Yesterday I visited a machine-tool builder that makes some 500 machining centres a year, each with three feed axes. They want 1,500 motors a year, bought by sealed bids against a fixed sheet. The product is a fan-cooled brushless AC servomotor with permanent magnets and no brake.

Ratings: 65 N m at stall, 50 N m at 3,000 rpm (15.7 kW), 140 N m peak. Their drives are set for eight poles and a two-pole resolver. They run from 400 V mains with a 540 to 600 V link. The cabinet has a fused 230 V supply for the fan.

The machine end is fixed:
- Flange IEC 60072 FF215: spigot 180 j6, four 14 mm holes on a 215 mm circle, M12 screws put in from the motor's side.
- Plain shaft end 38 k6 x 80, with an M12 centre thread.
- Sockets on top, facing right as seen from the shaft end: M58 x 2 for power, M23 x 1 for signals, M23 x 1 for the fan.

A belt or pinion pulls 2.5 kN sideways at the middle of the shaft end. Under that they want 20,000 h from the bearings at 3,000 rpm. Fitting or pulling a hub puts up to 500 N along the shaft.

The motor lies level in a pocket that opens to the rear. Cable plugs apart, nothing may stand more than 125 mm from the shaft's axis to either side or below, or more than 550 mm behind the flange face. It may weigh 60 kg and needs lifting points. Air reaches 40 °C and carries coolant spray, so the body must be IP65, the fan excepted. No finger may reach the fan. Fitters must be able to change the fan with the motor on the machine.

To win we need a works cost near 900 euros, with new tooling under 150,000 euros.

We have our own machining, sheet-metal, press, winding and paint shops, and regular suppliers for castings, forgings, mouldings, profiles, rubber and catalogue parts.

The designer's answer:

**Torque inside 125 mm**

The pocket and the flange settle the cross-section first. A 192 mm square body with its corners cut carries the FF215 holes and leaves 125 − 96 = 29 mm on each side. The cooling round the body has to fit in that.

Torque goes with bore squared times length. With a 110 mm stator bore and a 190 mm stack, 65 N m asks for 65 / (2π × 0.055² × 0.19) = 18 kPa of shear in the air gap, which a fan-cooled machine can hold. A 90 mm bore would give a lighter rotor, but needs a 284 mm stack. That adds 94 mm and makes the motor 574 mm long, past the 550 limit. I keep 110.

Eight poles at 3,000 rpm mean 200 Hz, so both stacks are 0.5 mm electrical steel, 380 sheets each. That is 570,000 of each kind a year, which is work for progressive dies. I take 36 slots instead of 24: cogging then comes 72 times a turn, not 24. Each phase has 42 turns of five 1.25 mm wires. They give 100 V per 1,000 rpm, so 300 V at full speed against 540/√2 = 382 V from the lowest link. After losses I count on 1.55 N m/A, so 42 A gives 65 N m. At 35 A the copper carries 35/6.1 = 5.7 A/mm². At 110 A peak the unsaturated 1.65 N m/A would give 182 N m, which leaves almost a quarter for saturation before 140 is lost.

Thirty-two neodymium segments, 3.5 mm thick, lie between ribs on the rotor's rim under two layers of glass tape. One ring of eight weighs 0.33 kg and puts 0.33 × 0.052 × 314² / 2π = 270 N of hoop pull on 19 mm² of tape at 3,000 rpm, or 14 MPa. Over the tape 0.6 mm of running gap remains.

**1,100 W out of a sealed body**

At 93 to 94 per cent efficiency, rated load loses about 1,100 W. Coolant spray rules out blowing air through the winding, so the body is closed and air runs outside it. A blower on the flank would have to fit in 29 mm. An axial fan in line behind the motor fits the length, and a sheet shroud leads its air forward to an outlet behind the flange.

The shroud leaves a duct 10.5 mm high at the sides. In it the housing carries 48 fins, 8 mm high, which add 48 × 2 × 8 × 245 = 0.19 m² and bring the swept surface to about 0.32 m². If the flange takes a fifth of the heat and the air 40 W/m²K, the housing runs 880 / (0.32 × 40) = 69 K over the air. I estimate the winding at 90 K over, so 130 °C on a hot day, and insulate to class F (155 °C).

These fins decide the housing's process. A pressure-die-cast finned body would take a large share of the tooling money. An extrusion die is cheap, and 6063 conducts well. The profile is sawn to 245 mm and bored. Iron would also be too heavy: about 12 kg of aluminium in housing and shields would become 32 kg.

The housing is shrunk on the stator with 0.28 mm. At 110 °C aluminium outgrows steel by 11.5e-6 × 168 × 90 = 0.17 mm, so 0.11 remains. Even 0.06, my estimate for a thermal trip, holds over 1,000 N m by friction, against 140.

**A 2.5 kN pull on the shaft end**

The pull acts 74.5 mm ahead of the front bearing's middle, and the bearings stand 273 mm apart. The front one carries 2.5 × 347.5/273 = 3.2 kN. A 6309 with C = 53 kN lasts (53/3.18)³ million turns, about 25,000 h. A 6209 fits the same journal, but at some 33 kN it would last only about 6,000 h.

The 6309 is also the fixed bearing. A steel retainer clamps it against the shield's shoulder, and a circlip holds it against the shaft's collar, so the 500 N is taken both ways, with 3 MPa on the circlip's groove and 9 MPa in the retainer's four M5 screws. Warm, the housing outgrows the shaft by about 0.28 mm between the bearings. The rear 6306 therefore slides against a 240 N wave spring, and an O-ring in its seat keeps the outer ring from creeping.

The C45 shaft sees about 21 MPa in bending at the circlip groove and 9 MPa in torsion at peak. The notch about triples the bending to 63 MPa, against some 200 that C45 bears in fatigue. It bends about 0.02 mm between the bearings, small against the 0.6 mm gap. The rotor sheets have tongues in a keyway. At 140 N m they press with 6.1 kN on 345 mm², or 18 MPa.

The shields are A356, gravity die cast. Sand casting needs more cleaning and machining at 1,500 a year, and pressure dies cost more than the budget likes. Slides form four corner pockets in the front shield. The M8 screws that hold it to the housing sit sunk at the end of the flange holes. This leaves 45 mm behind each ear, and an M12 x 35 hexagon screw needs 42.5.

At the shaft I weigh a radial lip seal against a gamma ring. Ahead of a bearing greased for life, a radial lip would run dry. The gamma ring turns with the shaft, brings its own grease, and can be changed from outside. It runs on a turned bearing cover, which comes off to reach the circlip. O-rings seal the spigots. Flat gaskets under the power connector and the resolver cover lie in rebates that limit their squeeze to a fifth.

**A shroud that slides past the sockets**

The power socket stands on the housing, straight over the rear winding head. Its leads are long enough to be crimped outside its mouth, then coil up in the barrel as the insert snaps in. The signal socket sits on the rear shield, and the resolver and winding sensor plug in below it. The fan's socket sits on the shroud, so no fan lead ties shroud and motor together.

The shroud's top has a window open to the front, and it slides on from the rear past the sockets. A cross strip then ties its two sides. The shroud is 1.5 mm DC01, laser cut and bent. A drawn shell would need its own press tools.

The fan hangs on its guard. Four screws and one plug free both, from the rear.

Assembly order:
- Wind and impregnate the stator, heat the housing to 170 °C and join them.
- Build, tape and balance the rotor. Clamp the front bearing in its shield and press both on.
- Lower the rotor in and close the rear.
- Set the resolver's zero with direct current in the winding.
- Add cover, lifting bracket, shroud and fan.

**Against the brief**

- 65, 50 and 140 N m, and the winding's heat in 40 °C air: calculated, to be tested. The duct's heat transfer is the least certain figure. The air's own warming along the duct has still to be added.
- Poles, resolver, flange, shaft end and sockets: met, with 8 poles, a two-pole resolver, spigot 180, 14 mm holes on 215, end 38 x 80 with M12, M58 x 2 and two M23 x 1 facing right.
- Bearing life: fatigue gives about 25,000 h; standard grease won't last 20,000 h beside a housing near 110 °C. Its life halves with every 15 K above 70 °C, so it would have to last 20,000 × 2^(40/15) = 127,000 h at 70 °C. Both bearings need a high-temperature grease, its life worked out before release and then tested. Along the shaft, 500 N: met.
- Within 125 mm: met, 112.3 below over the screw heads and 110.3 at the side over the rivets.
- Length behind the flange: met, 480 mm.
- Mass: I budgeted 45 kg, and adding up the pieces gives about 51. Under 60 either way, to be weighed. Two M8 eyes lift it, each rated 95 kg even at 45°.
- IP65: to be tested. The seal's lip runs on bare aluminium, whose wear the test must show; if it scores, the face must be hard-anodised.
- Fingers: met. Guard slots are 6.5 mm, and the widest way in from the window is about 8, against a 12 mm test finger. The air outlet is wider at its corners, but lies 350 mm from the blades.
- Fan change on the machine: met.
- Works cost and tooling: not costed. 900 and 150,000 euros stay open until pieces and tools are priced, before the bid. The extruded housing, gravity castings and bent shroud serve both.

One trade-off stays. The resolver lies under cover, bracket and shroud, so setting its zero again means drawing the shroud some 360 mm to the rear.

design.py (build123d, millimetres) builds the pieces and their assembly, and ends with product, the parts list, where each made piece names the folder of its shop programs. Its other words: bodies: what moves as one, the first standing still; joins: how the copies of a body hold; joints: a tree, each at 0 in the pose drawn; cables: drawn only; order: each copy with the way it comes from, and how far; show: about six seconds of the product at work; stands: false if it is held, hung or bolted down; mounted: what a wall, door or bench holds; in_place: wound, tied or threaded where it sits; yearly: how many are made in a year; spec: the ratings, loads, sizes and flows of such a product; drives: what moves each axis; tools: tool points with their payload. Part 1 of 3:

FILE: design.py
"""Fan-cooled permanent-magnet servomotor: shaft height 100, 8 poles, 3000 rpm, 65 N m at stall, resolver, no brake.

Pieces that lie on the motor's axis are drawn with z running rearward along it and y up.
"""
import functools
import math

from build123d import *


# ---- Fits, on the diameter
BEARING_FIT = 0.012  # k5 journals
PRESS_FIT = 0.04  # centres the rotor stack, which goes on warm; its tongues carry the torque
PLATE_FIT = 0.09  # the aluminium balancing plates lose 0.04 of it at running heat
SHRINK_FIT = 0.28  # the housing goes onto the stator stack at 170 C, and still grips it when the drive trips for heat
REGISTER_GROWTH = 0.05  # the shrink fit widens the front register, which is bored so much under size
SEAT_PLAY = 0.01  # H6 bearing seats
REGISTER_PLAY = 0.07  # shield spigots
PITCH = {3: 0.5, 4: 0.7, 5: 0.8, 6: 1.0, 8: 1.25, 12: 1.75}
CLEAR = {3: 3.4, 4: 4.5, 5: 5.5, 6: 6.6, 8: 9.0}
EDGE = 0.5  # lead-in chamfers
STOCK = 1.5  # on the castings' machined faces
DRAFT, CAST_FILLET = 2, 2

# ---- Front shield; its face mates with an IEC 60072 FF215 flange
FRAME = 192
FLANGE_FLAT, BODY_FLAT = 77, 74  # half the flat between the cut corners
BOLT_CIRCLE, BOLT_HOLE = 215, 14
SPIGOT_D, SPIGOT_H = 180, 4
RECESS_D, RECESS_Z = 170, 13
HUB_D, HUB_Z, HUB_T, HUB_BLEND, HUB_LAND, HUB_PCD = 114, 9, 3, 6, 0.8, 92  # the hub is the bearing's cover
POCKET_Z0, POCKET_Z1, POCKET_FILLET, POCKET_DRAFT = 16, 58, 5, 3
NECK_R, POCKET_R = 90, 176  # the neck's radius on the diagonals, and that of its hollow
FLANGE_T, BOLT_SEAT_W, BOLT_SEAT_END_D, BOLT_SEAT_CORNER = 13, 26, 12, 1  # milled seats behind the ears, for M12 with ISO 7089 washers
CORNER_SEAT_Z = 66  # the corner screws' heads lie sunk, and leave 45 behind the ears for an M12 x 35
FRONT_L = 75
FRONT_EYE_X, FRONT_EYE_Z, EYE_BOSS_D, EYE_SEAT_D, EYE_SEAT_Y = 47, 22, 25, 21, 94
GAMMA_D, GAMMA_W, GAMMA_SEAT_D, GAMMA_SEAT_Z = 62, 5.5, 64, 11
WEB_Z, BOSS_D, RIB_W, RIB_Z = 20, 130, 6, 40
HUB_PILOT, SHAFT_HOLE_D, CLIP_ROOM_D, CLIP_ROOM_L = 76, 46, 62, 4
# 2.5 kN at the middle of the shaft end puts 3.2 kN on the fixed bearing: with C = 53 kN it lasts 25000 h at 3000 rpm
FRONT_BEARING, FRONT_BEARING_Z, CLAMP_GAP = (45, 100, 25), 22, 0.2  # 6309
RETAINER_D, RETAINER_BORE, RETAINER_T, RETAINER_PCD, RETAINER_TAP = 126, 88, 5, 112, 12.5
RETAINER_RIM, RETAINER_PLAY = 2, 0.4  # the rim that centres the retainer
FRONT_REGISTER_D, REAR_REGISTER_D, REGISTER_L, REGISTER_WALL = 165, 170, 8, 4.5
CORD, GROOVE_W, GROOVE_DEPTH, GROOVE_Z = 2, 2.8, 1.5, 2.5  # O-ring groove ISO 3601-2
DOWEL_D, DOWEL_L, DOWEL_Y = 4, 12, -90.5
STATOR_DOWEL_Z, STATOR_DOWEL_R = 265, 82.4  # stands in the stack's notch, and brings the leads under their opening

# ---- Housing
HOUSING_L = 245
PROFILE_BORE, TUBE_R, SKIN, CORNER_BOSS_R, CORNER_WEB = 162, 88.5, 3.5, 9.5, 4
VOID_FROM_TOP, VOID_FROM_BOTTOM, VOID_FROM_SIDE = 44, 35, 18  # the voids only save weight
# Fins stand in the air duct, and double the swept surface
FIN_T, FIN_H, FIN_PITCH, FINS, FIN_ROOT, FIN_CLEAR = 2.5, 8, 8, 17, 1, 8  # none stands in the shroud's window, over the stator's dowel or this near a spacer
CORNER_TAP, FOOT_TAP, SPACER_TAP, EARTH_TAP, EYE_TAP = 24, 12, 10, 8, 16  # thread depths
LEAD_SLOT_W, LEAD_SLOT_L, LEAD_SLOT_R, LEAD_SLOT_Z, LEAD_SLEEVE_T, LEAD_SLEEVE_L = 44, 20, 6, 297, 0.8, 18
EARTH_X, EARTH_Z = 17, 256
SPACER_X, SPACER_ZS, SPACER_L = 30, (100, 290), 12

# ---- Stator: 36 slots, 18 coils of 7 turns, each turn 5 wires of 1.25 (43 mm2 a coil, 49 % of the lined slot), in star
LAMINATION = 0.5
STACK_Z, STACK_L = 84, 190
STATOR_D, STATOR_BORE, SLOTS = 168, 110, 36
SLOT_MOUTH, SLOT_R0, SLOT_R1, SLOT_CORNER, TOOTH = 2.4, 56, 74.5, 1, 5
NOTCH_W, NOTCH_DEPTH = 4.2, 2  # lines the stack up
LINER_T, LINER_PROUD, LINER_CORNER = 0.5, 3, 0.4  # the liner is an extruded channel, whose lips cover the tooth tips
WEDGE_T, WIRE_D = 0.8, 1.25  # the wedge lies behind the lips
RESIN = 0.05  # the play between iron, liner, wedge and wires, which the impregnation fills
# The end turns lie in two tiers, each group taped by itself. Copper fills 59 % of the inner tier (two coils), 45 % of the outer (one) and 55 % of the narrowest neck
TIER_SLOTS = {"outer": (-2.5, 2.5), "inner": (-2.5, -1.5, 1.5, 2.5)}  # a group's slots, from its middle
HEAD_R, INNER_TIER, OUTER_TIER, SEPARATOR_T = 57.9, 9.9, 6.5, 0.3
NECK_L, BAND_Z, HEAD_L, HEAD_CORNER, HEAD_OVERHANG = 6.5, 7, 22, 2, 4.5  # from the liners' ends; degrees past the last slot
NECK_ROOT_W, NECK_W = 7, {"outer": 12, "inner": 8}
PHASES, COIL_GROUPS = "UVW", 12
LINK_D, INNER_LANE_R, OUTER_LANE_R = 4.2, 59.5, 77  # the sleeved links between the groups
STAR_ANGLE, STAR_ARC, STAR_H = 20, 12, 5
SENSOR_ANGLE, SENSOR_R, SENSOR_D, SENSOR_L, SENSOR_SLEEVE_T, SENSOR_SLEEVE_L = 45, 77.7, 4, 9, 0.8, 18

# ---- Rotor; the shaft end is DIN 748 38 k6 x 80 with a DIN 332 DR M12 centre
END_D, END_L, CENTRE_TAP, CENTRE_MOUTH, CENTRE_CONE_D, CENTRE_STEP = 38, 80, 28, 13, 18, 9.5
TAIL_CENTRE_D, TAIL_CENTRE_L = 4.25, 5  # DIN 332 A 2
STEP_D, STEP_L = 40, 4
SEAT_D, COLLAR_D, SHOULDER_D = 48, 56, 38
CLIP_D, CLIP_T, CLIP_GROOVE = 42.5, 1.75, 1.85  # DIN 471 45
STACK_NUT, STACK_PITCH, TAKE_UP = (40, 58, 9), 1.5, 1  # DIN 981 KM 8; the stack is built to length within one sheet, and the nut takes that up
KEY_W, KEY_DEPTH, TONGUE = 6, 2.5, 2  # the laminations' tongues keep the poles in line
CORE_D, LIGHTENING_D, LIGHTENING_R = 101, 17, 35.5
POLES, MAGNET_ROWS, MAGNET_T, MAGNET_ARC, TAPE_T = 8, 4, 3.5, 36, 0.4
MAGNET_L, MAGNET_GAP, MAGNET_EDGE = 47.2, 0.1, 0.3  # a row ends 0.8 short of the rear plate
POLE_RIB_W, POLE_RIB_H = 7.7, 1  # ribs on the laminations' rim place the magnets within 0.1
PLATE_D, PLATE_T = 106, 6
REAR_BEARING = (30, 72, 19)  # 6306
SPRING_L, SPRING_FREE, SPRING_STRIP = 3, 4.5, 0.8  # 160 N/mm: a preload of 240 N
CREEP_GROOVE_DEPTH, CREEP_RING_BORE = 1.7, 71.5  # an O-ring in the sliding seat keeps the outer ring from creeping
TAIL_D, RESOLVER_BORE, TAIL_THREAD, TAIL_THREAD_L = 20, 12.7, 12, 12
RESOLVER_NUT = (TAIL_THREAD, 21, 7.6)  # GUK 1

# ---- Rear shield and cover; sizes along z from the housing's rear end
REAR_L, REAR_FLANGE_T, REAR_WEB, REAR_SEAT_Z = 40, 12, 7, 11
DRUM, DRUM_FLAT, DRUM_CORNER, ROOM_R, ROOM_TOP, ROOM_CORNER = 191, 44, 6, 83, 75, 10
REAR_HUB_D, REAR_HUB_L = 88, 23
RESOLVER_BOSS_D, RESOLVER_Z = 78, 12
RESOLVER_PILOT, RESOLVER_FLANGE, RESOLVER_FLANGE_T, RESOLVER_D, RESOLVER_L = 50, 56, 3, 52, 24  # size 21
RESOLVER_ROTOR_D, RESOLVER_ROTOR_Z = 33, 10
CLAMP_R, CLAMP_D, CLAMP_FOOT_D, CLAMP_T = 32, 11, 7, 2
SENSOR_HOLE_D, SENSOR_HOLE_R, SENSOR_LEAD_D = 8, 72, 3
SIGNAL_X, SIGNAL_Z, SIGNAL_PAD_Y, SIGNAL_PAD, SIGNAL_PAD_R = 29, 24, 94, 29, 4.5
COVER, COVER_FLAT, COVER_T, COVER_WALL, COVER_SCREW_R = 189.5, 43.5, 10, 4, 92.5
CREST_GAP, CREST_CORNER = 2, 3  # the cover's crest stands so far from the shroud's top and lips
CORNER_SPOT_D, COVER_TAP, BRACKET_TAP, SMALL_TAP = 15, 12, 14, 8
GASKET_T, GASKET_W, REBATE_DEPTH, REBATE_W = 2, 3.6, 1.6, 3.8  # metal meets metal when the rubber is squeezed by a fifth
WELD_NUT_HOLE = 10.5  # DIN 929 M8
BRACKET_XS, BRACKET_Y, BRACKET_T, BRACKET_W, BRACKET_RIM = (-38, -14), 85, 4, 104, 12
RAMP_H, RAMP_ANGLE = 2.5, 30  # lifts the shroud onto the bracket as it slides on

# ---- Shroud and fan
SHROUD, BEVEL, SHEET, BEND_R = 216, 19, 1.5, 1.5
SHROUD_Z, SHROUD_L = 60, 420
WINDOW_W, WINDOW_Z, LIP_GAP, LIP_RELIEF = 106, 360, 0.5, 3
STRIP_L, STRIP_W, STRIP_Z, STRIP_SCREW_X = 172, 22, 87, 75
RATING_L, RATING_H, RATING_T, RATING_Z, RATING_Y, RIVET_PITCH, RIVET_D = 82, 40, 0.8, 150, 40, (72, 30), 2.5
REAR_EYE_X, REAR_EYE_Z = -38, 398
FAN_PLUG_X, FAN_PLUG_Z = -42, 446
BOTTOM_GAP, FLOOR_W = 120, 146
FAN_PLATE_Z, FAN_PLATE_LIP, FAN_PLATE_FLAT, ORIFICE_D, FAN_PLATE_GAP = 426, 16, 80, 190, 0.5
PILLAR_XY, PILLAR_L = 82, 45
GUARD_T, GUARD_SLOT, GUARD_RADII, GUARD_SPOKE = 2, 6.5, (44, 53, 62, 71, 80, 89), 8
FAN_D, FAN_BELL_D, FAN_BELL_L, FAN_FOOT_D, FAN_FOOT_L, FAN_PCD, BLADES = 185, 92, 48, 72, 14, 58, 7
CAPACITOR, CAPACITOR_AT, CAPACITOR_LUG = (24, 37, 14), (-92, 34), 5  # its box, its screw, and from the screw to the box
SHROUD_EARTH_AT = (-68, 94)
FAN_LEAD_D, FAN_LEAD_SPOKE, TIE_RADII, TIE_W, TIE_T = 5, 120, (62, 80), 2.5, 1

# ---- Connectors: size 3 with an M58 x 2 thread for power, M23 x 1 for signals and fan
POWER_Z, FOOT, FOOT_LOW, FOOT_HIGH, FOOT_PITCH, FOOT_CORNER, FOOT_EDGE = 274, 84, 16, 31, 70, 6, 1.2
FOOT_RAMP, FOOT_BLEND = (-28, -15), 2  # from the low ledge up to the rib's back
FOOT_RIB_TOE, FOOT_RIB_TIP, FOOT_RIB_H = 5, -10, 56
BARREL_W, BARREL_H, BARREL_FRONT, BARREL_EAVES, BARREL_TOP, BARREL_FLAT, BARREL_CROWN = 58, 46, 38, 50, 74, 26, 60
HORN_L, HORN_W, HORN_H = 9, 7, 2
POWER_THREAD, POWER_CAP_D, POWER_CAP_L, POWER_CAP_GAP = 58, 62, 24, 2
FOOT_ROOM, FOOT_ROOM_CORNER, BARREL_BORE, INSERT_X, INSERT_L, PIN_OFFSET = (46, 68), 4, 50, 36, 13, 10
LOOP_R, LOOP_PITCH = 18, 36  # the power leads' slack lies coiled in the barrel
PLUG_FLANGE, PLUG_FLANGE_T, PLUG_PITCH, PLUG_BODY, PLUG_THREAD, PLUG_HOLE = 26, 3, 19.8, 22, 23, 14
FAN_PLUG_H, SIGNAL_PLUG_H, PLUG_NOSE, PLUG_CAP_D, PLUG_CAP_L = 19, 29, 15, 28, 21
PLUG_COLLAR = 4
# keyed plugs inside: the plug across and along, and its socket's height; the resolver's and sensor's pass the holes of their leads
RESOLVER_PAIR, SENSOR_PAIR, FAN_PAIR = (7, 5, 13), (5, 3, 13), (14, 5.5, 17)
RESOLVER_PAIR_AT, SENSOR_PAIR_AT, FAN_PAIR_AT = (-32, 58), (66, -8), (20, 100)
SOCKET_WALL, PLUG_GRIP, PEG_D, PEG_L, PEG_SLIT = 1, 7, 3, 3.5, 1.2
LUG_T, LUG_L, LUG_H = 1, 15, 2.5  # earth terminals
SERRATED = {4: (4.3, 8, 0.5), 5: (5.3, 10, 0.6)}  # DIN 6798 A: bore, outside, thickness when tight

# ---- Places that follow from the sizes
HALF = FRAME / 2
DOWEL_REAM, DOWEL_DRILL, DOWEL_CLEAR, DOWEL_DEPTH = DOWEL_D - 0.02, DOWEL_D - 0.2, DOWEL_D + 0.2, DOWEL_L / 2
CORNER_XY = BOLT_CIRCLE / 2 / math.sqrt(2)
REAR_Z = FRONT_L + HOUSING_L
STACK_END = STACK_Z + STACK_L
LAMINATIONS = round(STACK_L / LAMINATION)
LINING, LINER_L = RESIN + LINER_T, STACK_L + 2 * LINER_PROUD
WEDGE_X = SLOT_R0 + LINING + RESIN
COPPER_X = WEDGE_X + WEDGE_T + RESIN
TIERS = {"inner": (HEAD_R, HEAD_R + INNER_TIER), "outer": (HEAD_R + INNER_TIER + 2 * SEPARATOR_T, HEAD_R + INNER_TIER + 2 * SEPARATOR_T + OUTER_TIER)}
GROUPS = [(PHASES[k % 3], ("outer", "inner")[k % 2], 360 / SLOTS * (3 * k + 2.5)) for k in range(COIL_GROUPS)]  # phase, tier, angle of its middle
CROWN_Z = STACK_END + LINER_PROUD + HEAD_L
SENSOR_Z = STACK_END + LINER_PROUD + BAND_Z + 2
HUB_SEAT_Z = HUB_Z + HUB_T
GAMMA_Z = GAMMA_SEAT_Z - GAMMA_W
RETAINER_Z = FRONT_BEARING_Z + FRONT_BEARING[2]
BOSS_Z = RETAINER_Z - CLAMP_GAP
REAR_BEARING_Z = REAR_Z - SPRING_L - REAR_BEARING[2]
CREEP_RING_Z = -SPRING_L - REAR_BEARING[2] / 2
TAIL_Z = REAR_Z + RESOLVER_ROTOR_Z
NUT_Z = TAIL_Z + RESOLVER_L
COVER_Z = REAR_Z + REAR_L
BRACKET_Z = COVER_Z + COVER_T
TOP = SHROUD / 2
GUARD_Z = FAN_PLATE_Z + SHEET + PILLAR_L
SLOT_HALF_ANGLE = math.pi / SLOTS
BUTTON_HEAD = {4: (7.6, 2.2, 2.5), 5: (9.5, 2.75, 3)}  # ISO 7380: head across, high, key
SOCKET_HEAD = {3: (5.5, 2.5), 4: (7, 3), 5: (8.5, 4), 6: (10, 5), 8: (13, 6)}  # ISO 4762: head across, key
CLINCH = {4: (7.9, 5.4), 5: (8.7, 6.4)}  # body, shank
AXIS_Z = TOP + SHEET + BUTTON_HEAD[5][1]


def polar(r, degrees):
    return r * math.cos(math.radians(degrees)), r * math.sin(math.radians(degrees))


def grid(dx, dy, x=0.0, y=0.0):
    """Four places, dx by dy apart, about x, y."""
    return [(x + i * dx / 2, y + j * dy / 2) for i, j in ((1, 1), (-1, 1), (-1, -1), (1, -1))]


CORNERS = grid(2 * CORNER_XY, 2 * CORNER_XY)
HUB_HOLES = [polar(HUB_PCD / 2, 45 + 90 * k) for k in range(4)]
RETAINER_HOLES = [polar(RETAINER_PCD / 2, 45 + 90 * k) for k in range(4)]
COVER_HOLES = [polar(COVER_SCREW_R, 45 + 90 * k) for k in range(4)]
CLAMP_HOLES = [polar(CLAMP_R, 30 + 120 * k) for k in range(3)]
BRACKET_HOLES = [(x, BRACKET_Y) for x in BRACKET_XS]
SENSOR_HOLE = polar(SENSOR_HOLE_R, SENSOR_ANGLE)
PILLARS = grid(2 * PILLAR_XY, 2 * PILLAR_XY)
FAN_HOLES = [polar(FAN_PCD / 2, 45 + 90 * k) for k in range(4)]
BARREL_BACK, FOOT_X = BARREL_FRONT - FOOT, BARREL_FRONT - FOOT / 2
POWER_HOLES = grid(FOOT_PITCH, FOOT_PITCH, -FOOT_X, POWER_Z)  # these and the following: across, and along the motor
SIGNAL_HOLES = grid(PLUG_PITCH, PLUG_PITCH, SIGNAL_X, REAR_Z + SIGNAL_Z)
FAN_PLUG_HOLES = grid(PLUG_PITCH, PLUG_PITCH, FAN_PLUG_X, FAN_PLUG_Z)
STRIP_HOLES = [(side * STRIP_SCREW_X, STRIP_Z) for side in (1, -1)]
SPACER_HOLES = [(side * SPACER_X, z) for z in SPACER_ZS for side in (1, -1)]
RIVETS = grid(*RIVET_PITCH[::-1], RATING_Y, RATING_Z)  # up, and along the motor


# ================================================================ sketches and cutters
def octagon_points(across, flat):
    h = across / 2
    return [(h, flat), (flat, h), (-flat, h), (-h, flat), (-h, -flat), (-flat, -h), (flat, -h), (h, -flat)]


def octagon(across, flat, z=0.0, r=0.0):
    with BuildSketch(Plane.XY.offset(z)) as s:
        Polygon(*octagon_points(across, flat), align=None)
        if r:
            fillet(s.vertices(), r)
    return s.sketch


def section(*points):
    """A half section to revolve about z, from (r, z) or (r, z, corner radius)."""
    with BuildSketch(Plane.XZ) as s:
        Polygon(*[p[:2] for p in points], align=None)
        for p in points:
            if len(p) == 3:
                fillet(s.vertices().sort_by_distance((p[0], p[1], 0))[0], p[2])
    return s.sketch


def lean(depth, degrees=DRAFT):
    return depth * math.tan(math.radians(degrees))


def drill_depth(m, depth):
    return depth + 3 * PITCH[m]


def drilled(d, depth, mouth=()):
    """A blind hole from z = 0 downward, with the point of a 140 degree drill."""
    with BuildPart() as p:
        revolve(section((0, 0), *(mouth or [(d / 2, 0)]), (d / 2, -depth), (0, -depth - lean(d / 2, 20))), Axis.Z)
    return p.part


def tapped(m, depth):
    core = round(m - PITCH[m], 1)
    return drilled(core, drill_depth(m, depth), [(m / 2, 0), (m / 2, -depth), (core / 2, -depth)])


def facing(x, y, z, way):
    return Plane(origin=(x, y, z), z_dir=way).location


UP, DOWN, FORE, AFT = (0, 1, 0), (0, -1, 0), (0, 0, -1), (0, 0, 1)


def register_profile(d, z, way):
    """A spigot from its root at z to its tip, with the O-ring's groove."""
    r, g = (d - REGISTER_PLAY) / 2, d / 2 - GROOVE_DEPTH
    steps = [(r, 0), (r, GROOVE_Z), (g, GROOVE_Z), (g, GROOVE_Z + GROOVE_W), (r, GROOVE_Z + GROOVE_W), (r, REGISTER_L - EDGE), (r - EDGE, REGISTER_L)]
    return [(a, z + way * b) for a, b in steps]


# ================================================================ shields, housing, cover
SWING_R = 125  # clear of every corner


@functools.cache
def front_shield_casting():
    tip, end, boss_z = -SPIGOT_H - STOCK, FRONT_L + REGISTER_L + STOCK, BOSS_Z + RETAINER_RIM + STOCK
    room, middle = FRONT_REGISTER_D / 2 - REGISTER_WALL, (POCKET_Z0 + POCKET_Z1) / 2
    pad_z, core_r, seat_r = HUB_SEAT_Z - STOCK, HUB_PILOT / 2 - STOCK, FRONT_BEARING[1] / 2 - STOCK
    with BuildPart() as pocket:
        flare = lean(60, POCKET_DRAFT)
        revolve(section((POCKET_R - 60, POCKET_Z0 - flare), (POCKET_R, POCKET_Z0, POCKET_FILLET), (POCKET_R, POCKET_Z1, POCKET_FILLET), (POCKET_R - 60, POCKET_Z1 + flare)), Axis.Z)
    with BuildPart() as p:
        extrude(octagon(FRAME, FLANGE_FLAT, -STOCK), amount=middle + STOCK)
        extrude(octagon(FRAME, BODY_FLAT, middle), amount=FRONT_L + STOCK - middle)
        with PolarLocations(NECK_R + POCKET_R, 4, 45):
            add(pocket.part, mode=Mode.SUBTRACT)
        with BuildSketch(Plane((FRONT_EYE_X, HALF, FRONT_EYE_Z), z_dir=DOWN)):
            Circle(EYE_BOSS_D / 2)
        extrude(amount=30, taper=-DRAFT)
        # both spigots
        revolve(section((0, tip), (SPIGOT_D / 2 + STOCK, tip), (SPIGOT_D / 2 + STOCK + 0.2, -STOCK, 1.5), (HALF - 1, -STOCK), (HALF - 1, 0), (0, 0)), Axis.Z)
        revolve(section((0, FRONT_L), (HALF - 1, FRONT_L), (HALF - 1, FRONT_L + STOCK), (FRONT_REGISTER_D / 2 + STOCK + 0.3, FRONT_L + STOCK, 1.5), (FRONT_REGISTER_D / 2 + STOCK, end), (0, end)), Axis.Z)
        # the recess round the hub's seat, the cored bore, and the room for the winding head
        revolve(section((0, tip), (RECESS_D / 2, tip), (RECESS_D / 2 - 1, RECESS_Z, 3), (HUB_D / 2 + 2, RECESS_Z, 3), (HUB_D / 2 - 1.5, pad_z, 2), (0, pad_z)), Axis.Z, mode=Mode.SUBTRACT)
        revolve(section((0, pad_z), (core_r - 0.5, pad_z), (core_r, FRONT_BEARING_Z + STOCK), (seat_r - 1, FRONT_BEARING_Z + STOCK, 2), (seat_r, boss_z),
                        (BOSS_D / 2, boss_z), (BOSS_D / 2 + 1, WEB_Z, 4), (room - lean(end - WEB_Z), WEB_Z, 4), (room, end), (0, end)), Axis.Z, mode=Mode.SUBTRACT)
        with BuildSketch(Plane.XY.offset(RIB_Z)):
            with PolarLocations((BOSS_D / 2 + room) / 2, 4):
                Rectangle(room - BOSS_D / 2 + 4, RIB_W)
        extrude(amount=WEB_Z - 1 - RIB_Z, taper=-DRAFT)
        fillet(p.edges(Select.NEW).filter_by_position(Axis.Z, WEB_Z - 0.1, RIB_Z - 0.1), CAST_FILLET)
    return p.part


def front_face_profile():
    r = (SPIGOT_D - 0.01) / 2
    return [(r - EDGE, -SPIGOT_H), (r, EDGE - SPIGOT_H), (r, 0)]


def hub_seat_profile():
    """The lead-in for the cover's O-ring."""
    return [(HUB_PILOT / 2 + EDGE, HUB_SEAT_Z), (HUB_PILOT / 2, HUB_SEAT_Z + 1.5)]


def front_bore_profile():
    """From the boss's rear face to the front: the retainer's recess, bearing seat, the cover's pilot."""
    rim, rim_z, r = (RETAINER_D + RETAINER_PLAY) / 2, BOSS_Z + RETAINER_RIM, (FRONT_BEARING[1] + SEAT_PLAY) / 2
    return [(rim + EDGE, rim_z), (rim, rim_z - EDGE), (rim, BOSS_Z), (r + EDGE, BOSS_Z), (r, BOSS_Z - EDGE), (r, FRONT_BEARING_Z), (HUB_PILOT / 2, FRONT_BEARING_Z), (HUB_PILOT / 2, HUB_SEAT_Z - 1)]


BOLT_SEAT_R = (BOLT_CIRCLE - BOLT_SEAT_W) / 2 - BOLT_SEAT_CORNER  # where a seat ends toward the neck


def make_front_shield():
    rim_z, end = BOSS_Z + RETAINER_RIM, FRONT_L + REGISTER_L
    with BuildPart() as bolt_seat:
        with BuildSketch(Plane.YZ.offset(BOLT_SEAT_R)):
            with Locations((0, FLANGE_T + BOLT_SEAT_END_D / 2)):
                SlotCenterToCenter(BOLT_SEAT_W, BOLT_SEAT_END_D)
        extrude(amount=SWING_R - BOLT_SEAT_R)
        fillet(bolt_seat.edges().group_by(Axis.X)[0], BOLT_SEAT_CORNER)
    with BuildPart() as p:
        add(front_shield_casting())
        revolve(section((0, -SPIGOT_H), *front_face_profile(), (SWING_R, 0), (SWING_R, -10), (0, -10)), Axis.Z, mode=Mode.SUBTRACT)
        revolve(section((SWING_R, FRONT_L), *register_profile(FRONT_REGISTER_D, FRONT_L, 1), (0, end), (0, end + 5), (SWING_R, end + 5)), Axis.Z, mode=Mode.SUBTRACT)
        revolve(section((0, rim_z + 3), (BOSS_D / 2 + 2, rim_z + 3), (BOSS_D / 2 + 2, rim_z), *front_bore_profile(), (0, HUB_SEAT_Z - 1)), Axis.Z, mode=Mode.SUBTRACT)
        revolve(section((0, 0), (HUB_D / 2 + 3, 0), (HUB_D / 2 + 3, HUB_SEAT_Z), *hub_seat_profile(), (0, hub_seat_profile()[-1][1])), Axis.Z, mode=Mode.SUBTRACT)
        with PolarLocations(0, 4, 45):
            add(bolt_seat.part, mode=Mode.SUBTRACT)
        # flange holes, and through them the seats of the corner screws
        with BuildSketch():
            with Locations(*CORNERS):
                Circle(BOLT_HOLE / 2)
        extrude(amount=CORNER_SEAT_Z, mode=Mode.SUBTRACT)
        with Locations(*CORNERS):
            Hole(CLEAR[8] / 2)
        with BuildSketch():
            with Locations(*HUB_HOLES):
                Circle(5 / 2)
        extrude(amount=FRONT_BEARING_Z, mode=Mode.SUBTRACT)
        with Locations(*[(x, y, BOSS_Z) for x, y in RETAINER_HOLES]):
            add(tapped(5, RETAINER_TAP), mode=Mode.SUBTRACT)
        with Locations(facing(FRONT_EYE_X, EYE_SEAT_Y, FRONT_EYE_Z, UP)):
            Cylinder(EYE_SEAT_D / 2, 5, align=(Align.CENTER, Align.CENTER, Align.MIN), mode=Mode.SUBTRACT)
            add(tapped(8, EYE_TAP), mode=Mode.SUBTRACT)
        with Locations((0, DOWEL_Y, FRONT_L)):
            add(drilled(DOWEL_CLEAR, DOWEL_DEPTH + 1), mode=Mode.SUBTRACT)
    return p.part


def gamma_seat_profile():
    r = GAMMA_SEAT_D / 2
    return [(r + EDGE, HUB_Z), (r, HUB_Z + EDGE), (r, GAMMA_SEAT_Z)]


def cover_bore_profile():
    """From the spigot's end to the front: the circlip's room, and the shaft's hole."""
    end = HUB_SEAT_Z + REGISTER_L
    return [(CLIP_ROOM_D / 2, end), (CLIP_ROOM_D / 2, end - CLIP_ROOM_L), (SHAFT_HOLE_D / 2, end - CLIP_ROOM_L), (SHAFT_HOLE_D / 2, GAMMA_SEAT_Z)]


HUB_DROP = HUB_T - HUB_LAND
HUB_FACE_R = HUB_D / 2 - math.sqrt(HUB_BLEND ** 2 - (HUB_BLEND - HUB_DROP) ** 2)


def make_bearing_cover():
    """Shuts the hole through which the bearing is pressed on and clipped, and gives the gamma ring its running face."""
    with BuildPart() as p:
        with BuildSketch(Plane.XZ):
            with BuildLine():
                Polyline((HUB_D / 2, HUB_Z + HUB_DROP), (HUB_D / 2, HUB_SEAT_Z), *register_profile(HUB_PILOT, HUB_SEAT_Z, 1), *cover_bore_profile(), *gamma_seat_profile()[::-1], (HUB_FACE_R, HUB_Z))
                TangentArc((HUB_FACE_R, HUB_Z), (HUB_D / 2, HUB_Z + HUB_DROP), tangent=(1, 0))
            make_face()
        revolve(axis=Axis.Z)
        with Locations(*HUB_HOLES):
            Hole(CLEAR[5] / 2)
    return p.part


@functools.cache
def housing_profile():
    """The extrusion: a tube in an eight-sided, finned skin, with a screw boss in each corner."""
    inner, row = FRAME - 2 * SKIN, [FIN_PITCH * (k - (FINS - 1) / 2) for k in range(FINS)]
    fins = {0: row, 90: [u for u in row if abs(u) > WINDOW_W / 2 + FIN_CLEAR], 180: row, 270: [u for u in row if u and abs(abs(u) - SPACER_X) > FIN_CLEAR]}
    with BuildSketch() as fin:
        SlotOverall(2 * FIN_H, FIN_T)
        Rectangle(FIN_H, FIN_PITCH - 1, align=(Align.MAX, Align.CENTER))
        fillet(fin.vertices().sort_by_distance((0, 0, 0))[:2], FIN_ROOT)
    with BuildSketch() as voids:
        add(octagon(inner, BODY_FLAT - lean(SKIN, 22.5)))
        Circle(TUBE_R, mode=Mode.SUBTRACT)
        Rectangle(2 * VOID_FROM_TOP, HALF, align=(Align.CENTER, Align.MIN), mode=Mode.SUBTRACT)
        Rectangle(2 * VOID_FROM_BOTTOM, FRAME, mode=Mode.SUBTRACT)
        Rectangle(FRAME, 2 * VOID_FROM_SIDE, mode=Mode.SUBTRACT)
        with PolarLocations(BOLT_CIRCLE / 2, 4, 45):
            Rectangle(60, CORNER_WEB, mode=Mode.SUBTRACT)
            SlotCenterPoint((10, 0), (0, 0), 2 * CORNER_BOSS_R, mode=Mode.SUBTRACT)
        fillet(voids.vertices(), 1.5)
    with BuildSketch() as s:
        add(octagon(FRAME, BODY_FLAT, r=2))
        with Locations(*[Rotation(0, 0, side) * Location((HALF, u)) for side, places in fins.items() for u in places]):
            add(fin.sketch)
        Circle(PROFILE_BORE / 2, mode=Mode.SUBTRACT)
        add(voids.sketch, mode=Mode.SUBTRACT)
    return s.sketch


def housing_bore_profile():
    """From the rear end: register, stator seat, shoulder, front register. The hot seat is 0.3 over the stack, which so clears the tool's corner radius."""
    rear, seat, front, step, shoulder = REAR_REGISTER_D / 2, STATOR_D / 2, (FRONT_REGISTER_D - REGISTER_GROWTH) / 2, HOUSING_L - REGISTER_L - 2, STACK_Z - FRONT_L
    return [(rear + EDGE, HOUSING_L), (rear, HOUSING_L - 1.5), (rear, step), (seat, step - 3), (seat, shoulder), (front, shoulder), (front, 1.5), (front + EDGE, 0)]


def make_housing():
    with BuildPart() as p:
        extrude(housing_profile(), amount=HOUSING_L)
        revolve(section((0, HOUSING_L), *housing_bore_profile(), (0, 0)), Axis.Z, mode=Mode.SUBTRACT)
        for z, way in ((0, FORE), (HOUSING_L, AFT)):
            with Locations(*[facing(x, y, z, way) for x, y in CORNERS]):
                add(tapped(8, CORNER_TAP), mode=Mode.SUBTRACT)
            with Locations(facing(0, DOWEL_Y, z, way)):
                add(drilled(DOWEL_REAM, DOWEL_DEPTH + 1.5), mode=Mode.SUBTRACT)
        with BuildSketch(Plane((0, HALF, LEAD_SLOT_Z - FRONT_L), x_dir=(1, 0, 0), z_dir=DOWN)):
            RectangleRounded(LEAD_SLOT_W, LEAD_SLOT_L, LEAD_SLOT_R)
        extrude(amount=20, mode=Mode.SUBTRACT)
        with Locations(*[facing(x, HALF, z - FRONT_L, UP) for x, z in POWER_HOLES]):
            add(tapped(5, FOOT_TAP), mode=Mode.SUBTRACT)
        with Locations(facing(EARTH_X, HALF, EARTH_Z - FRONT_L, UP)):
            add(tapped(5, EARTH_TAP), mode=Mode.SUBTRACT)
        with Locations(*[facing(x, -HALF, z - FRONT_L, DOWN) for x, z in SPACER_HOLES]):
            add(tapped(5, SPACER_TAP), mode=Mode.SUBTRACT)
        with Locations(facing(0, -HALF, STATOR_DOWEL_Z - FRONT_L, DOWN)):
            Hole(DOWEL_REAM / 2, HALF - PROFILE_BORE / 2)
    return p.part


def resolver_room(z=0.0, wider=0.0):
    with BuildSketch(Plane.XY.offset(z)) as s:
        Circle(ROOM_R + wider)
        with Locations((0, ROOM_TOP + wider)):
            Rectangle(FRAME, 20, align=(Align.CENTER, Align.MIN), mode=Mode.SUBTRACT)
        fillet(s.vertices().group_by(Axis.Y)[-1], ROOM_CORNER + wider)
    return s.sketch


def foot_room(wider=0.0):
    with BuildSketch() as s:
        RectangleRounded(FOOT_ROOM[0] + 2 * wider, FOOT_ROOM[1] + 2 * wider, FOOT_ROOM_CORNER + wider)
    return s.sketch


@functools.cache
def rear_shield_casting():
    end, tip, hub = REAR_L + STOCK, -REGISTER_L - STOCK, -REAR_HUB_L - STOCK
    ring, seat, core = REAR_REGISTER_D / 2, REAR_BEARING[1] / 2 - STOCK, RESOLVER_PILOT / 2 - STOCK
    with BuildPart() as p:
        extrude(octagon(FRAME + 0.4, BODY_FLAT, -STOCK, 2), amount=REAR_FLANGE_T + STOCK, taper=1)
        extrude(octagon(DRUM, DRUM_FLAT, REAR_FLANGE_T, DRUM_CORNER), amount=end - REAR_FLANGE_T, taper=1)
        fillet(p.edges().filter_by_position(Axis.Z, REAR_FLANGE_T - 0.1, REAR_FLANGE_T + 0.1).filter_by(lambda e: e.length > DRUM_FLAT and abs(abs(e.center().X) - abs(e.center().Y)) < 1), CAST_FILLET)
        extrude(resolver_room(end), amount=REAR_WEB - end, taper=DRAFT, mode=Mode.SUBTRACT)
        fillet(p.faces().filter_by(Axis.Z).filter_by_position(Axis.Z, REAR_WEB - 0.1, REAR_WEB + 0.1).edges(), 3)
        # spigot, bearing hub and resolver boss
        revolve(section((HALF - 1, 0), (HALF - 1, -STOCK), (ring + STOCK + 0.3, -STOCK, 1.5), (ring + STOCK, tip), (0, tip), (0, 0)), Axis.Z)
        revolve(section((ring - REGISTER_WALL, tip), (ring - REGISTER_WALL - 0.4, 0, 3), (0, 0), (0, tip)), Axis.Z, mode=Mode.SUBTRACT)
        boss = RESOLVER_BOSS_D / 2
        revolve(section((seat, hub), (REAR_HUB_D / 2, hub), (REAR_HUB_D / 2 + 1, 0, 4), (REAR_HUB_D / 2 + 6, 0), (REAR_HUB_D / 2 + 6, REAR_WEB), (boss + 0.3, REAR_WEB, 3), (boss, RESOLVER_Z + STOCK), (0, RESOLVER_Z + STOCK), (0, hub)), Axis.Z)
        revolve(section((0, hub), (seat, hub), (seat - 0.8, -STOCK, 2), (core - 0.6, -STOCK), (core, RESOLVER_Z + STOCK), (0, RESOLVER_Z + STOCK)), Axis.Z, mode=Mode.SUBTRACT)
    return p.part


def rear_bore_profile():
    """From the hub's front face rearward: sliding bearing seat, spring shoulder, resolver pilot."""
    r, pilot = (REAR_BEARING[1] + SEAT_PLAY) / 2, RESOLVER_PILOT / 2 + 0.01
    return [(r + EDGE, -REAR_HUB_L), (r, EDGE - REAR_HUB_L), (r, 0), (pilot, 0), (pilot, RESOLVER_Z - EDGE), (pilot + EDGE, RESOLVER_Z)]


def make_rear_shield():
    top, ring = REAR_L + 5, REAR_REGISTER_D / 2 - REGISTER_WALL - 2
    with BuildPart() as p:
        add(rear_shield_casting())
        revolve(section((SWING_R, 0), *register_profile(REAR_REGISTER_D, 0, -1), (ring, -REGISTER_L), (ring, -REAR_HUB_L), *rear_bore_profile(), (RESOLVER_BOSS_D / 2 + 3, RESOLVER_Z), (RESOLVER_BOSS_D / 2 + 3, REAR_L),
                        (SWING_R, REAR_L), (SWING_R, top), (0, top), (0, -REAR_HUB_L - 5), (SWING_R, -REAR_HUB_L - 5)), Axis.Z, mode=Mode.SUBTRACT)
        with Locations((0, 0, CREEP_RING_Z)):
            Cylinder(REAR_BEARING[1] / 2 + CREEP_GROOVE_DEPTH, GROOVE_W, mode=Mode.SUBTRACT)
        with Locations(*[(x, y, REAR_FLANGE_T) for x, y in CORNERS]):
            CounterBoreHole(CLEAR[8] / 2, CORNER_SPOT_D / 2, REAR_FLANGE_T - REAR_SEAT_Z)
        extrude(resolver_room(REAR_L, REBATE_W), amount=-REBATE_DEPTH, mode=Mode.SUBTRACT)
        with Locations(SENSOR_HOLE):
            Hole(SENSOR_HOLE_D / 2)
        with Locations(*[(x, y, REAR_WEB) for x, y in (RESOLVER_PAIR_AT, SENSOR_PAIR_AT)]):
            add(drilled(PEG_D, PEG_L + 1), mode=Mode.SUBTRACT)
        for places, z, m, depth in ((COVER_HOLES, REAR_L, 5, COVER_TAP), (BRACKET_HOLES, REAR_L, 6, BRACKET_TAP), (CLAMP_HOLES, RESOLVER_Z, 3, SMALL_TAP)):
            with Locations(*[(x, y, z) for x, y in places]):
                add(tapped(m, depth), mode=Mode.SUBTRACT)
        with Locations(facing(0, DOWEL_Y, 0, FORE)):
            add(drilled(DOWEL_CLEAR, DOWEL_DEPTH + 1), mode=Mode.SUBTRACT)
        # the signal connector's pad
        pad = Plane((SIGNAL_X, SIGNAL_PAD_Y, SIGNAL_Z), x_dir=(1, 0, 0), z_dir=UP)
        with BuildSketch(pad):
            RectangleRounded(SIGNAL_PAD, SIGNAL_PAD, SIGNAL_PAD_R)
        extrude(amount=5, mode=Mode.SUBTRACT)
        with BuildSketch(pad):
            Circle(PLUG_HOLE / 2)
        extrude(amount=-25, mode=Mode.SUBTRACT)
        with Locations(*[facing(x, SIGNAL_PAD_Y, z - REAR_Z, UP) for x, z in SIGNAL_HOLES]):
            add(tapped(3, SMALL_TAP), mode=Mode.SUBTRACT)
    return p.part


@functools.cache
def cover_casting():
    """Its crest shuts the rear end of the shroud's window, and keeps fingers from the fan."""
    with BuildPart() as p:
        with BuildSketch(Plane.XY.offset(-STOCK)) as s:
            add(octagon(COVER, COVER_FLAT, r=DRUM_CORNER))
            Rectangle(WINDOW_W - 2 * CREST_GAP, TOP - SHEET - CREST_GAP, align=(Align.CENTER, Align.MIN))
            fillet(s.vertices().sort_by(Axis.Y)[-4:], CREST_CORNER)
        extrude(amount=COVER_T + 2 * STOCK, taper=DRAFT)
        extrude(resolver_room(-STOCK), amount=COVER_T - COVER_WALL + STOCK, taper=3, mode=Mode.SUBTRACT)
        fillet(p.faces().filter_by(Axis.Z).sort_by(Axis.Z)[1].edges(), 3)
    return p.part


def make_resolver_cover():
    with BuildPart() as p:
        add(cover_casting())
        split(bisect_by=Plane.XY, keep=Keep.TOP)
        split(bisect_by=Plane.XY.offset(COVER_T), keep=Keep.BOTTOM)
        for places, m in ((COVER_HOLES, 5), (BRACKET_HOLES, 6)):
            with Locations(*places):
                Hole(CLEAR[m] / 2)
    return p.part


def make_cover_gasket():
    with BuildPart() as p:
        with BuildSketch():
            add(resolver_room(wider=GASKET_W))
            add(resolver_room(), mode=Mode.SUBTRACT)
        extrude(amount=GASKET_T)
    return p.part


def make_connector_gasket():
    with BuildPart() as p:
        with BuildSketch():
            add(foot_room(GASKET_W))
            add(foot_room(), mode=Mode.SUBTRACT)
        extrude(amount=GASKET_T)
    return p.part


def make_bearing_retainer():
    with BuildPart() as p:
        with BuildSketch():
            Circle(RETAINER_D / 2)
            Circle(RETAINER_BORE / 2, mode=Mode.SUBTRACT)
        extrude(amount=RETAINER_T)
        with Locations(*RETAINER_HOLES):
            Hole(CLEAR[5] / 2)
    return p.part


def clamp_profile():
    under = RESOLVER_FLANGE_T
    return [(CLAMP_FOOT_D / 2, 0.1), (CLAMP_FOOT_D / 2, under), (CLAMP_D / 2, under), (CLAMP_D / 2, under + CLAMP_T)]


def make_resolver_clamp():
    with BuildPart() as p:
        revolve(section((CLEAR[3] / 2, 0.1), *clamp_profile(), (CLEAR[3] / 2, RESOLVER_FLANGE_T + CLAMP_T)), Axis.Z)
    return p.part


# ================================================================ stator
def slot_half_width(x, inset=0.0):
    """Between two teeth with parallel flanks, for the slot that lies along x."""
    return x * math.tan(SLOT_HALF_ANGLE) - (TOOTH / 2 + inset) / math.cos(SLOT_HALF_ANGLE)


def slot_points(x0, x1, inset=0.0):
    a, b = slot_half_width(x0, inset), slot_half_width(x1, inset)
    return [(x0, -a), (x1, -b), (x1, b), (x0, a)]


def slot(x, inset=0.0, corner=None):
    """The flat-bottomed slot from x outward."""
    with BuildSketch() as s:
        Polygon(*slot_points(x, SLOT_R1 - inset, inset), align=None)
        fillet(s.vertices().group_by(Axis.X)[-1], corner or SLOT_CORNER - inset)
    return s.sketch


def make_stator_lamination():
    with BuildPart() as p:
        with BuildSketch():
            Circle((STATOR_D + SHRINK_FIT) / 2)
            Circle(STATOR_BORE / 2, mode=Mode.SUBTRACT)
            with PolarLocations(0, SLOTS):
                add(slot(SLOT_R0), mode=Mode.SUBTRACT)
            with PolarLocations(SLOT_R0, SLOTS):
                Rectangle(4, SLOT_MOUTH, mode=Mode.SUBTRACT)
            with Locations((0, -STATOR_D / 2)):
                Rectangle(NOTCH_W, 2 * NOTCH_DEPTH, mode=Mode.SUBTRACT)
        extrude(amount=LAMINATION)
    return p.part


def make_slot_liner():
    """Open at the slot's mouth, where the wires are fed in."""
    with BuildPart() as p:
        with BuildSketch() as s:
            add(slot(SLOT_R0 + RESIN, RESIN))
            fillet(s.vertices().group_by(Axis.X)[0], LINER_CORNER)
            add(slot(SLOT_R0 + LINING, LINING), mode=Mode.SUBTRACT)
            with Locations((SLOT_R0, 0)):
                Rectangle(4 * LINER_T, SLOT_MOUTH, mode=Mode.SUBTRACT)
        extrude(amount=LINER_L)
    return p.part


def make_slot_wedge():
    """Shuts the slot's mouth; its edges are bevelled to the liner's legs."""
    with BuildPart() as p:
        with BuildSketch():
            Polygon(*slot_points(WEDGE_X, WEDGE_X + WEDGE_T, LINING + RESIN), align=None)
        extrude(amount=LINER_L)
    return p.part


def band(r0, r1, z0, z1, start, sweep, corner=0.0):
    """A bundle of wire that runs round the axis."""
    with BuildPart() as p:
        with BuildSketch(Plane.XZ.rotated((0, 0, start))) as s:
            with Locations(((r0 + r1) / 2, (z0 + z1) / 2)):
                Rectangle(r1 - r0, z1 - z0)
            if corner:
                fillet(s.vertices(), corner)
        revolve(axis=Axis.Z, revolution_arc=sweep)
    return p.part


@functools.cache
def coil_head(tier, tape=0.0):
    """A group's end turns about x, from the liners' ends at z = 0: a neck from each slot spreads into the tier's band. With tape: the outside of their wrapping."""
    (r0, r1), angles = TIERS[tier], [360 / SLOTS * k for k in TIER_SLOTS[tier]]
    floor, half = SLOT_R1 - LINING - RESIN, angles[-1] + HEAD_OVERHANG + math.degrees(tape / r0)
    with BuildSketch(Plane.XZ.rotated((0, 0, -half))) as profile:
        Polygon((HEAD_R, 0), (floor, 0), (r1, NECK_L), (r1, HEAD_L), (r0, HEAD_L), (r0, NECK_L), align=None)
        fillet(profile.vertices().group_by(Axis.Y)[-1], HEAD_CORNER)
        if tape:
            offset(amount=tape, kind=Kind.INTERSECTION)
    with BuildSketch(Plane.YZ) as neck:
        a, b = NECK_ROOT_W / 2 + tape, NECK_W[tier] / 2 + tape
        Polygon((-a, 0), (a, 0), (b, NECK_L), (b, HEAD_L), (-b, HEAD_L), (-b, NECK_L), align=None)
    with BuildPart() as p:
        with Locations((0, 0, BAND_Z - tape)):
            Cylinder(STATOR_D / 2, HEAD_L, align=(Align.CENTER, Align.CENTER, Align.MIN))
        for angle in angles:
            extrude(neck.sketch.rotate(Axis.Z, angle), amount=STATOR_D / 2 - 1)
        revolve(profile.sketch, Axis.Z, 2 * half, mode=Mode.INTERSECT)
    return p.part


def head_places(angle):
    """A group's front and rear head, from the stack's front face."""
    return [Rotation(0, 0, angle) * Location((0, 0, z), (flip, 0, 0)) for z, flip in ((-LINER_PROUD, 180), (STACK_L + LINER_PROUD, 0))]


def make_winding(phase):
    """One phase: four groups of coils, each with its sides in the slots and a head at both ends. The links between them are among the cables."""
    with BuildPart() as side:
        extrude(slot(COPPER_X, LINING + RESIN, WIRE_D / 2), amount=LINER_L, dir=AFT)
    with BuildPart() as p:
        for _, tier, angle in [group for group in GROUPS if group[0] == phase]:
            with Locations(*[Location((0, 0, -LINER_PROUD), (0, 0, angle + 360 / SLOTS * k)) for k in TIER_SLOTS[tier]]):
                add(side.part)
            with Locations(*head_places(angle)):
                add(coil_head(tier))
    return p.part


def make_star_splice():
    """A sleeved copper splice, soldered to the three phases' inner ends."""
    with BuildPart() as p:
        add(band(*TIERS["outer"], 0, STAR_H, STAR_ANGLE, STAR_ARC, 1))
    return p.part


def make_phase_separator(tier):
    """The tape round one head, down to the liners: two layers lie between any two phases, and one toward the shields."""
    with BuildPart() as p:
        add(coil_head(tier, SEPARATOR_T))
        add(coil_head(tier), mode=Mode.SUBTRACT)
    return p.part


def make_sensor_sleeve():
    """Shut at its front end, and laced flat against the taped head, which lies toward -x."""
    with BuildPart() as p:
        with Locations((0, 0, -SENSOR_SLEEVE_T)):
            Cylinder(SENSOR_D / 2 + SENSOR_SLEEVE_T, SENSOR_SLEEVE_L, align=(Align.CENTER, Align.CENTER, Align.MIN))
        Cylinder(SENSOR_D / 2, SENSOR_SLEEVE_L, align=(Align.CENTER, Align.CENTER, Align.MIN), mode=Mode.SUBTRACT)
        with Locations((-SENSOR_R, 0)):
            Cylinder(TIERS["outer"][1] + SEPARATOR_T, 3 * SENSOR_SLEEVE_L, mode=Mode.SUBTRACT)
    return p.part


def make_temperature_sensor():
    with BuildPart() as p:
        Cylinder(SENSOR_D / 2, SENSOR_L, align=(Align.CENTER, Align.CENTER, Align.MIN))
        fillet(p.edges().sort_by(Axis.Z)[0], 1)
    return p.part


# ================================================================ rotor
CLIP_Z, STACK_NUT_Z = FRONT_BEARING_Z - CLIP_GROOVE, STACK_END + PLATE_T
SEAT_Z0, SEAT_Z1 = STACK_Z - PLATE_T, STACK_NUT_Z - TAKE_UP
STACK_THREAD_END, STACK_RELIEF_W, STACK_RELIEF_D = STACK_NUT_Z + STACK_NUT[2] + 2, 2.5, 37.7
PLATE_BORE = SEAT_D + PRESS_FIT - PLATE_FIT
KEY_Z = STACK_Z - 1  # centre of the keyway's round end
THREAD_Z, RELIEF_W, RELIEF_D = NUT_Z - 3, 2, 10.5
GROUND = {  # diameter, from, to
    "shaft end": (END_D + 0.01, -END_L, 0),
    "front journal": (FRONT_BEARING[0] + BEARING_FIT, STEP_L, RETAINER_Z),
    "rotor seat": (SEAT_D + PRESS_FIT, SEAT_Z0, SEAT_Z1),
    "rear journal": (REAR_BEARING[0] + BEARING_FIT, REAR_BEARING_Z, REAR_Z - 2),
    "resolver seat": (RESOLVER_BORE - 0.02, TAIL_Z, THREAD_Z),
}


def shaft_profile(stock=0.0):
    """From the output end to the tail, with so much left on the ground seats."""
    end, front, seat, rear, tail = [d / 2 + stock for d, _, _ in GROUND.values()]
    rear_end, tip = REAR_Z - 2, THREAD_Z + TAIL_THREAD_L
    return [(END_D / 2 - 1, -END_L), (end, 1 + stock - END_L), (end, 0), (STEP_D / 2, 0), (STEP_D / 2, STEP_L), (front - EDGE - stock, STEP_L), (front, STEP_L + 1.5), (front, RETAINER_Z), (COLLAR_D / 2, RETAINER_Z),
            (COLLAR_D / 2, SEAT_Z0), (seat, SEAT_Z0), (seat, SEAT_Z1 - 1), (seat - EDGE - stock, SEAT_Z1), (STACK_NUT[0] / 2, SEAT_Z1), (STACK_NUT[0] / 2, STACK_THREAD_END - 1), (SHOULDER_D / 2, STACK_THREAD_END),
            (SHOULDER_D / 2, REAR_BEARING_Z), (rear, REAR_BEARING_Z), (rear, rear_end - 1), (rear - EDGE - stock, rear_end),
            (TAIL_D / 2, rear_end), (TAIL_D / 2, TAIL_Z), (tail, TAIL_Z), (tail, THREAD_Z), (TAIL_THREAD / 2, THREAD_Z), (TAIL_THREAD / 2, tip - 0.8), (TAIL_THREAD / 2 - 0.8, tip)]

def make_shaft():
    outline, core = shaft_profile(), round(12 - PITCH[12], 1)
    with BuildPart() as p:
        revolve(section((0, -END_L), *outline, (0, outline[-1][1])), Axis.Z)
        for d, z, w in ((CLIP_D, CLIP_Z, CLIP_GROOVE), (STACK_RELIEF_D, SEAT_Z1, STACK_RELIEF_W), (RELIEF_D, THREAD_Z, RELIEF_W)):
            revolve(section((d / 2, z), (COLLAR_D, z), (COLLAR_D, z + w), (d / 2, z + w)), Axis.Z, mode=Mode.SUBTRACT)
        cone = (CENTRE_CONE_D - CENTRE_MOUTH) / 2 / math.tan(math.radians(30))
        mouth = [(CENTRE_CONE_D / 2, 0), (CENTRE_MOUTH / 2, -cone), (CENTRE_MOUTH / 2, -CENTRE_STEP), (6, -CENTRE_STEP), (6, -CENTRE_TAP), (core / 2, -CENTRE_TAP)]
        with Locations(facing(0, 0, -END_L, FORE)):
            add(drilled(core, drill_depth(12, CENTRE_TAP), mouth), mode=Mode.SUBTRACT)
        with Locations((0, 0, outline[-1][1])):
            add(drilled(2, TAIL_CENTRE_L, [(TAIL_CENTRE_D / 2, 0), (1, (1 - TAIL_CENTRE_D / 2) / math.tan(math.radians(30)))]), mode=Mode.SUBTRACT)
        with BuildSketch(Plane((0, SEAT_D / 2 - KEY_DEPTH, 0), x_dir=AFT, z_dir=UP)):
            SlotCenterPoint(((KEY_Z + SEAT_Z1 + 3) / 2, 0), (KEY_Z, 0), KEY_W)
        extrude(amount=5, mode=Mode.SUBTRACT)
    return p.part


POLE_ANGLES = [360 / POLES * (k + 0.5) for k in range(POLES)]
TONGUE_W = KEY_W - 0.1


def make_rotor_lamination():
    with BuildPart() as p:
        with BuildSketch():
            Circle(CORE_D / 2)
            with PolarLocations(CORE_D / 2, POLES):
                Rectangle(2 * POLE_RIB_H, POLE_RIB_W)
            Circle(SEAT_D / 2, mode=Mode.SUBTRACT)
            with Locations((0, SEAT_D / 2)):
                Rectangle(TONGUE_W, 2 * TONGUE)
            with Locations(*[polar(LIGHTENING_R, a) for a in POLE_ANGLES]):
                Circle(LIGHTENING_D / 2, mode=Mode.SUBTRACT)
        extrude(amount=LAMINATION)
    return p.part


def make_balancing_plate():
    with BuildPart() as p:
        with BuildSketch():
            Circle(PLATE_D / 2)
            Circle(PLATE_BORE / 2, mode=Mode.SUBTRACT)
        extrude(amount=PLATE_T)
        chamfer(p.edges().filter_by(GeomType.CIRCLE), EDGE)
    return p.part


def make_magnet():
    with BuildPart() as p:
        add(band(CORE_D / 2, CORE_D / 2 + MAGNET_T, 0, MAGNET_L, -MAGNET_ARC / 2, MAGNET_ARC))
        chamfer(p.edges().filter_by(Axis.Z), MAGNET_EDGE)
    return p.part


def ring(bore, outside, width, edge=0.0):
    with BuildPart() as p:
        with BuildSketch():
            Circle(outside / 2)
            Circle(bore / 2, mode=Mode.SUBTRACT)
        extrude(amount=width)
        if edge:
            chamfer(p.edges().filter_by(GeomType.CIRCLE), edge)
    return p.part


def make_bandage():
    return ring(CORE_D + 2 * MAGNET_T, CORE_D + 2 * MAGNET_T + 2 * TAPE_T, STACK_L)


# ================================================================ shroud
SHROUD_FLAT = TOP - BEVEL
LIP_H = TOP - HALF - LIP_GAP
INSIDE = SHROUD - 2 * SHEET
INSIDE_FLAT = SHROUD_FLAT - lean(SHEET, 22.5)
# holes in the shroud's top: across, along the motor, diameter
SHROUD_TOP_HOLES = [*[(x, z, CLINCH[4][1]) for x, z in STRIP_HOLES], (REAR_EYE_X, REAR_EYE_Z, CLEAR[8]), (FAN_PLUG_X, FAN_PLUG_Z, PLUG_HOLE), *[(x, z, CLEAR[3]) for x, z in FAN_PLUG_HOLES]]
RIVET_HOLE = RIVET_D + 0.1
WINDOW_CUT = WINDOW_W + 2 * (BEND_R + SHEET + 1)  # over the reliefs at the ends of the lips


def make_shroud():
    window = WINDOW_Z - SHROUD_Z
    top = Plane((0, TOP, -SHROUD_Z), x_dir=(1, 0, 0), z_dir=DOWN)
    with BuildSketch() as lips:
        with Locations((WINDOW_W / 2, TOP)):
            Rectangle(8, LIP_H, align=(Align.MIN, Align.MAX))
        fillet(lips.vertices().group_by(Axis.X)[0].sort_by(Axis.Y)[-1], BEND_R + SHEET)
        with Locations((WINDOW_W / 2 + SHEET + 10, TOP - SHEET - 10)):
            RectangleRounded(20, 20, BEND_R, mode=Mode.SUBTRACT)
        mirror(about=Plane.YZ)
    with BuildPart() as p:
        with BuildSketch():
            add(octagon(SHROUD, SHROUD_FLAT, r=BEND_R + SHEET))
            add(octagon(INSIDE, INSIDE_FLAT, r=BEND_R), mode=Mode.SUBTRACT)
            with Locations((0, -TOP)):
                Rectangle(BOTTOM_GAP, 10, mode=Mode.SUBTRACT)
        extrude(amount=SHROUD_L)
        # the window for the connectors, and the lips that close the air duct beside it
        with BuildSketch(top):
            with Locations((0, SHROUD_Z)):
                Rectangle(WINDOW_CUT, window, align=(Align.CENTER, Align.MIN))
        extrude(amount=SHEET, mode=Mode.SUBTRACT)
        extrude(lips.sketch, amount=window - LIP_RELIEF, dir=AFT)
        with BuildSketch(top):
            for x, z, d in SHROUD_TOP_HOLES:
                with Locations((x, z)):
                    Circle(d / 2)
        extrude(amount=SHEET, mode=Mode.SUBTRACT)
        with BuildSketch(Plane((-TOP, 0, -SHROUD_Z), x_dir=UP, z_dir=(1, 0, 0))):
            with Locations(*RIVETS):
                Circle(RIVET_HOLE / 2)
        extrude(amount=SHEET, mode=Mode.SUBTRACT)
    return p.part


def make_shroud_floor():
    with BuildPart() as p:
        with BuildSketch():
            RectangleRounded(FLOOR_W, SHROUD_L, 2, align=(Align.CENTER, Align.MIN))
            with Locations(*[(x, z - SHROUD_Z) for x, z in SPACER_HOLES]):
                Circle(CLEAR[6] / 2, mode=Mode.SUBTRACT)
        extrude(amount=SHEET)
    return p.part


def make_cross_strip():
    with BuildPart() as p:
        with BuildSketch():
            RectangleRounded(STRIP_L, STRIP_W, 1.5)
            with GridLocations(2 * STRIP_SCREW_X, 1, 2, 1):
                Circle(CLEAR[4] / 2, mode=Mode.SUBTRACT)
        extrude(amount=SHEET)
    return p.part


def make_rating_plate():
    with BuildPart() as p:
        with BuildSketch():
            RectangleRounded(RATING_L, RATING_H, 2)
            with GridLocations(*RIVET_PITCH, 2, 2):
                Circle(RIVET_HOLE / 2, mode=Mode.SUBTRACT)
        extrude(amount=RATING_T)
    return p.part


def fan_plate_points():
    """The plate's flat part, between the starts of its two bends."""
    x, y = INSIDE / 2 - SHEET - BEND_R, INSIDE / 2 - FAN_PLATE_GAP
    flat = INSIDE_FLAT - FAN_PLATE_GAP
    shoulder = flat + y - (x - 1)
    half = [(x, FAN_PLATE_FLAT), (x - 1, FAN_PLATE_FLAT), (x - 1, shoulder), (flat, y)]
    right = [(a, -b) for a, b in half[::-1]] + half
    return right + [(-a, -b) for a, b in right]


def make_fan_plate():
    with BuildSketch(Plane.XZ) as lips:
        with Locations((0, SHEET)):
            Rectangle(INSIDE, FAN_PLATE_LIP, align=(Align.CENTER, Align.MAX))
        fillet(lips.vertices().group_by(Axis.Y)[-1], BEND_R + SHEET)
        RectangleRounded(INSIDE - 2 * SHEET, 40, BEND_R, align=(Align.CENTER, Align.MAX), mode=Mode.SUBTRACT)
    with BuildPart() as p:
        with BuildSketch():
            Polygon(*fan_plate_points(), align=None)
        extrude(amount=SHEET)
        extrude(lips.sketch, amount=FAN_PLATE_FLAT, both=True)
        Hole(ORIFICE_D / 2)
        with Locations(*PILLARS):
            Hole(CLINCH[5][1] / 2)
        with Locations(SHROUD_EARTH_AT):
            Hole(CLINCH[4][1] / 2)
        with Locations(FAN_PAIR_AT):
            Hole(PEG_D / 2)
    return p.part


def make_fan_guard():
    with BuildPart() as p:
        with BuildSketch():
            add(octagon(INSIDE - 2 * FAN_PLATE_GAP, INSIDE_FLAT - FAN_PLATE_GAP, r=2))
            for r in GUARD_RADII:
                sweep_angle = 60 - math.degrees((GUARD_SPOKE + GUARD_SLOT) / r)
                with BuildLine(mode=Mode.PRIVATE) as path:
                    CenterArc((0, 0), r, 30 - sweep_angle / 2, sweep_angle)
                with PolarLocations(0, 6):
                    SlotArc(path.wire(), GUARD_SLOT, mode=Mode.SUBTRACT)
            for places, d in ((PILLARS, CLEAR[5]), (FAN_HOLES, CLEAR[4]), ([CAPACITOR_AT], CLINCH[4][1])):
                with Locations(*places):
                    Circle(d / 2, mode=Mode.SUBTRACT)
        extrude(amount=GUARD_T)
    return p.part
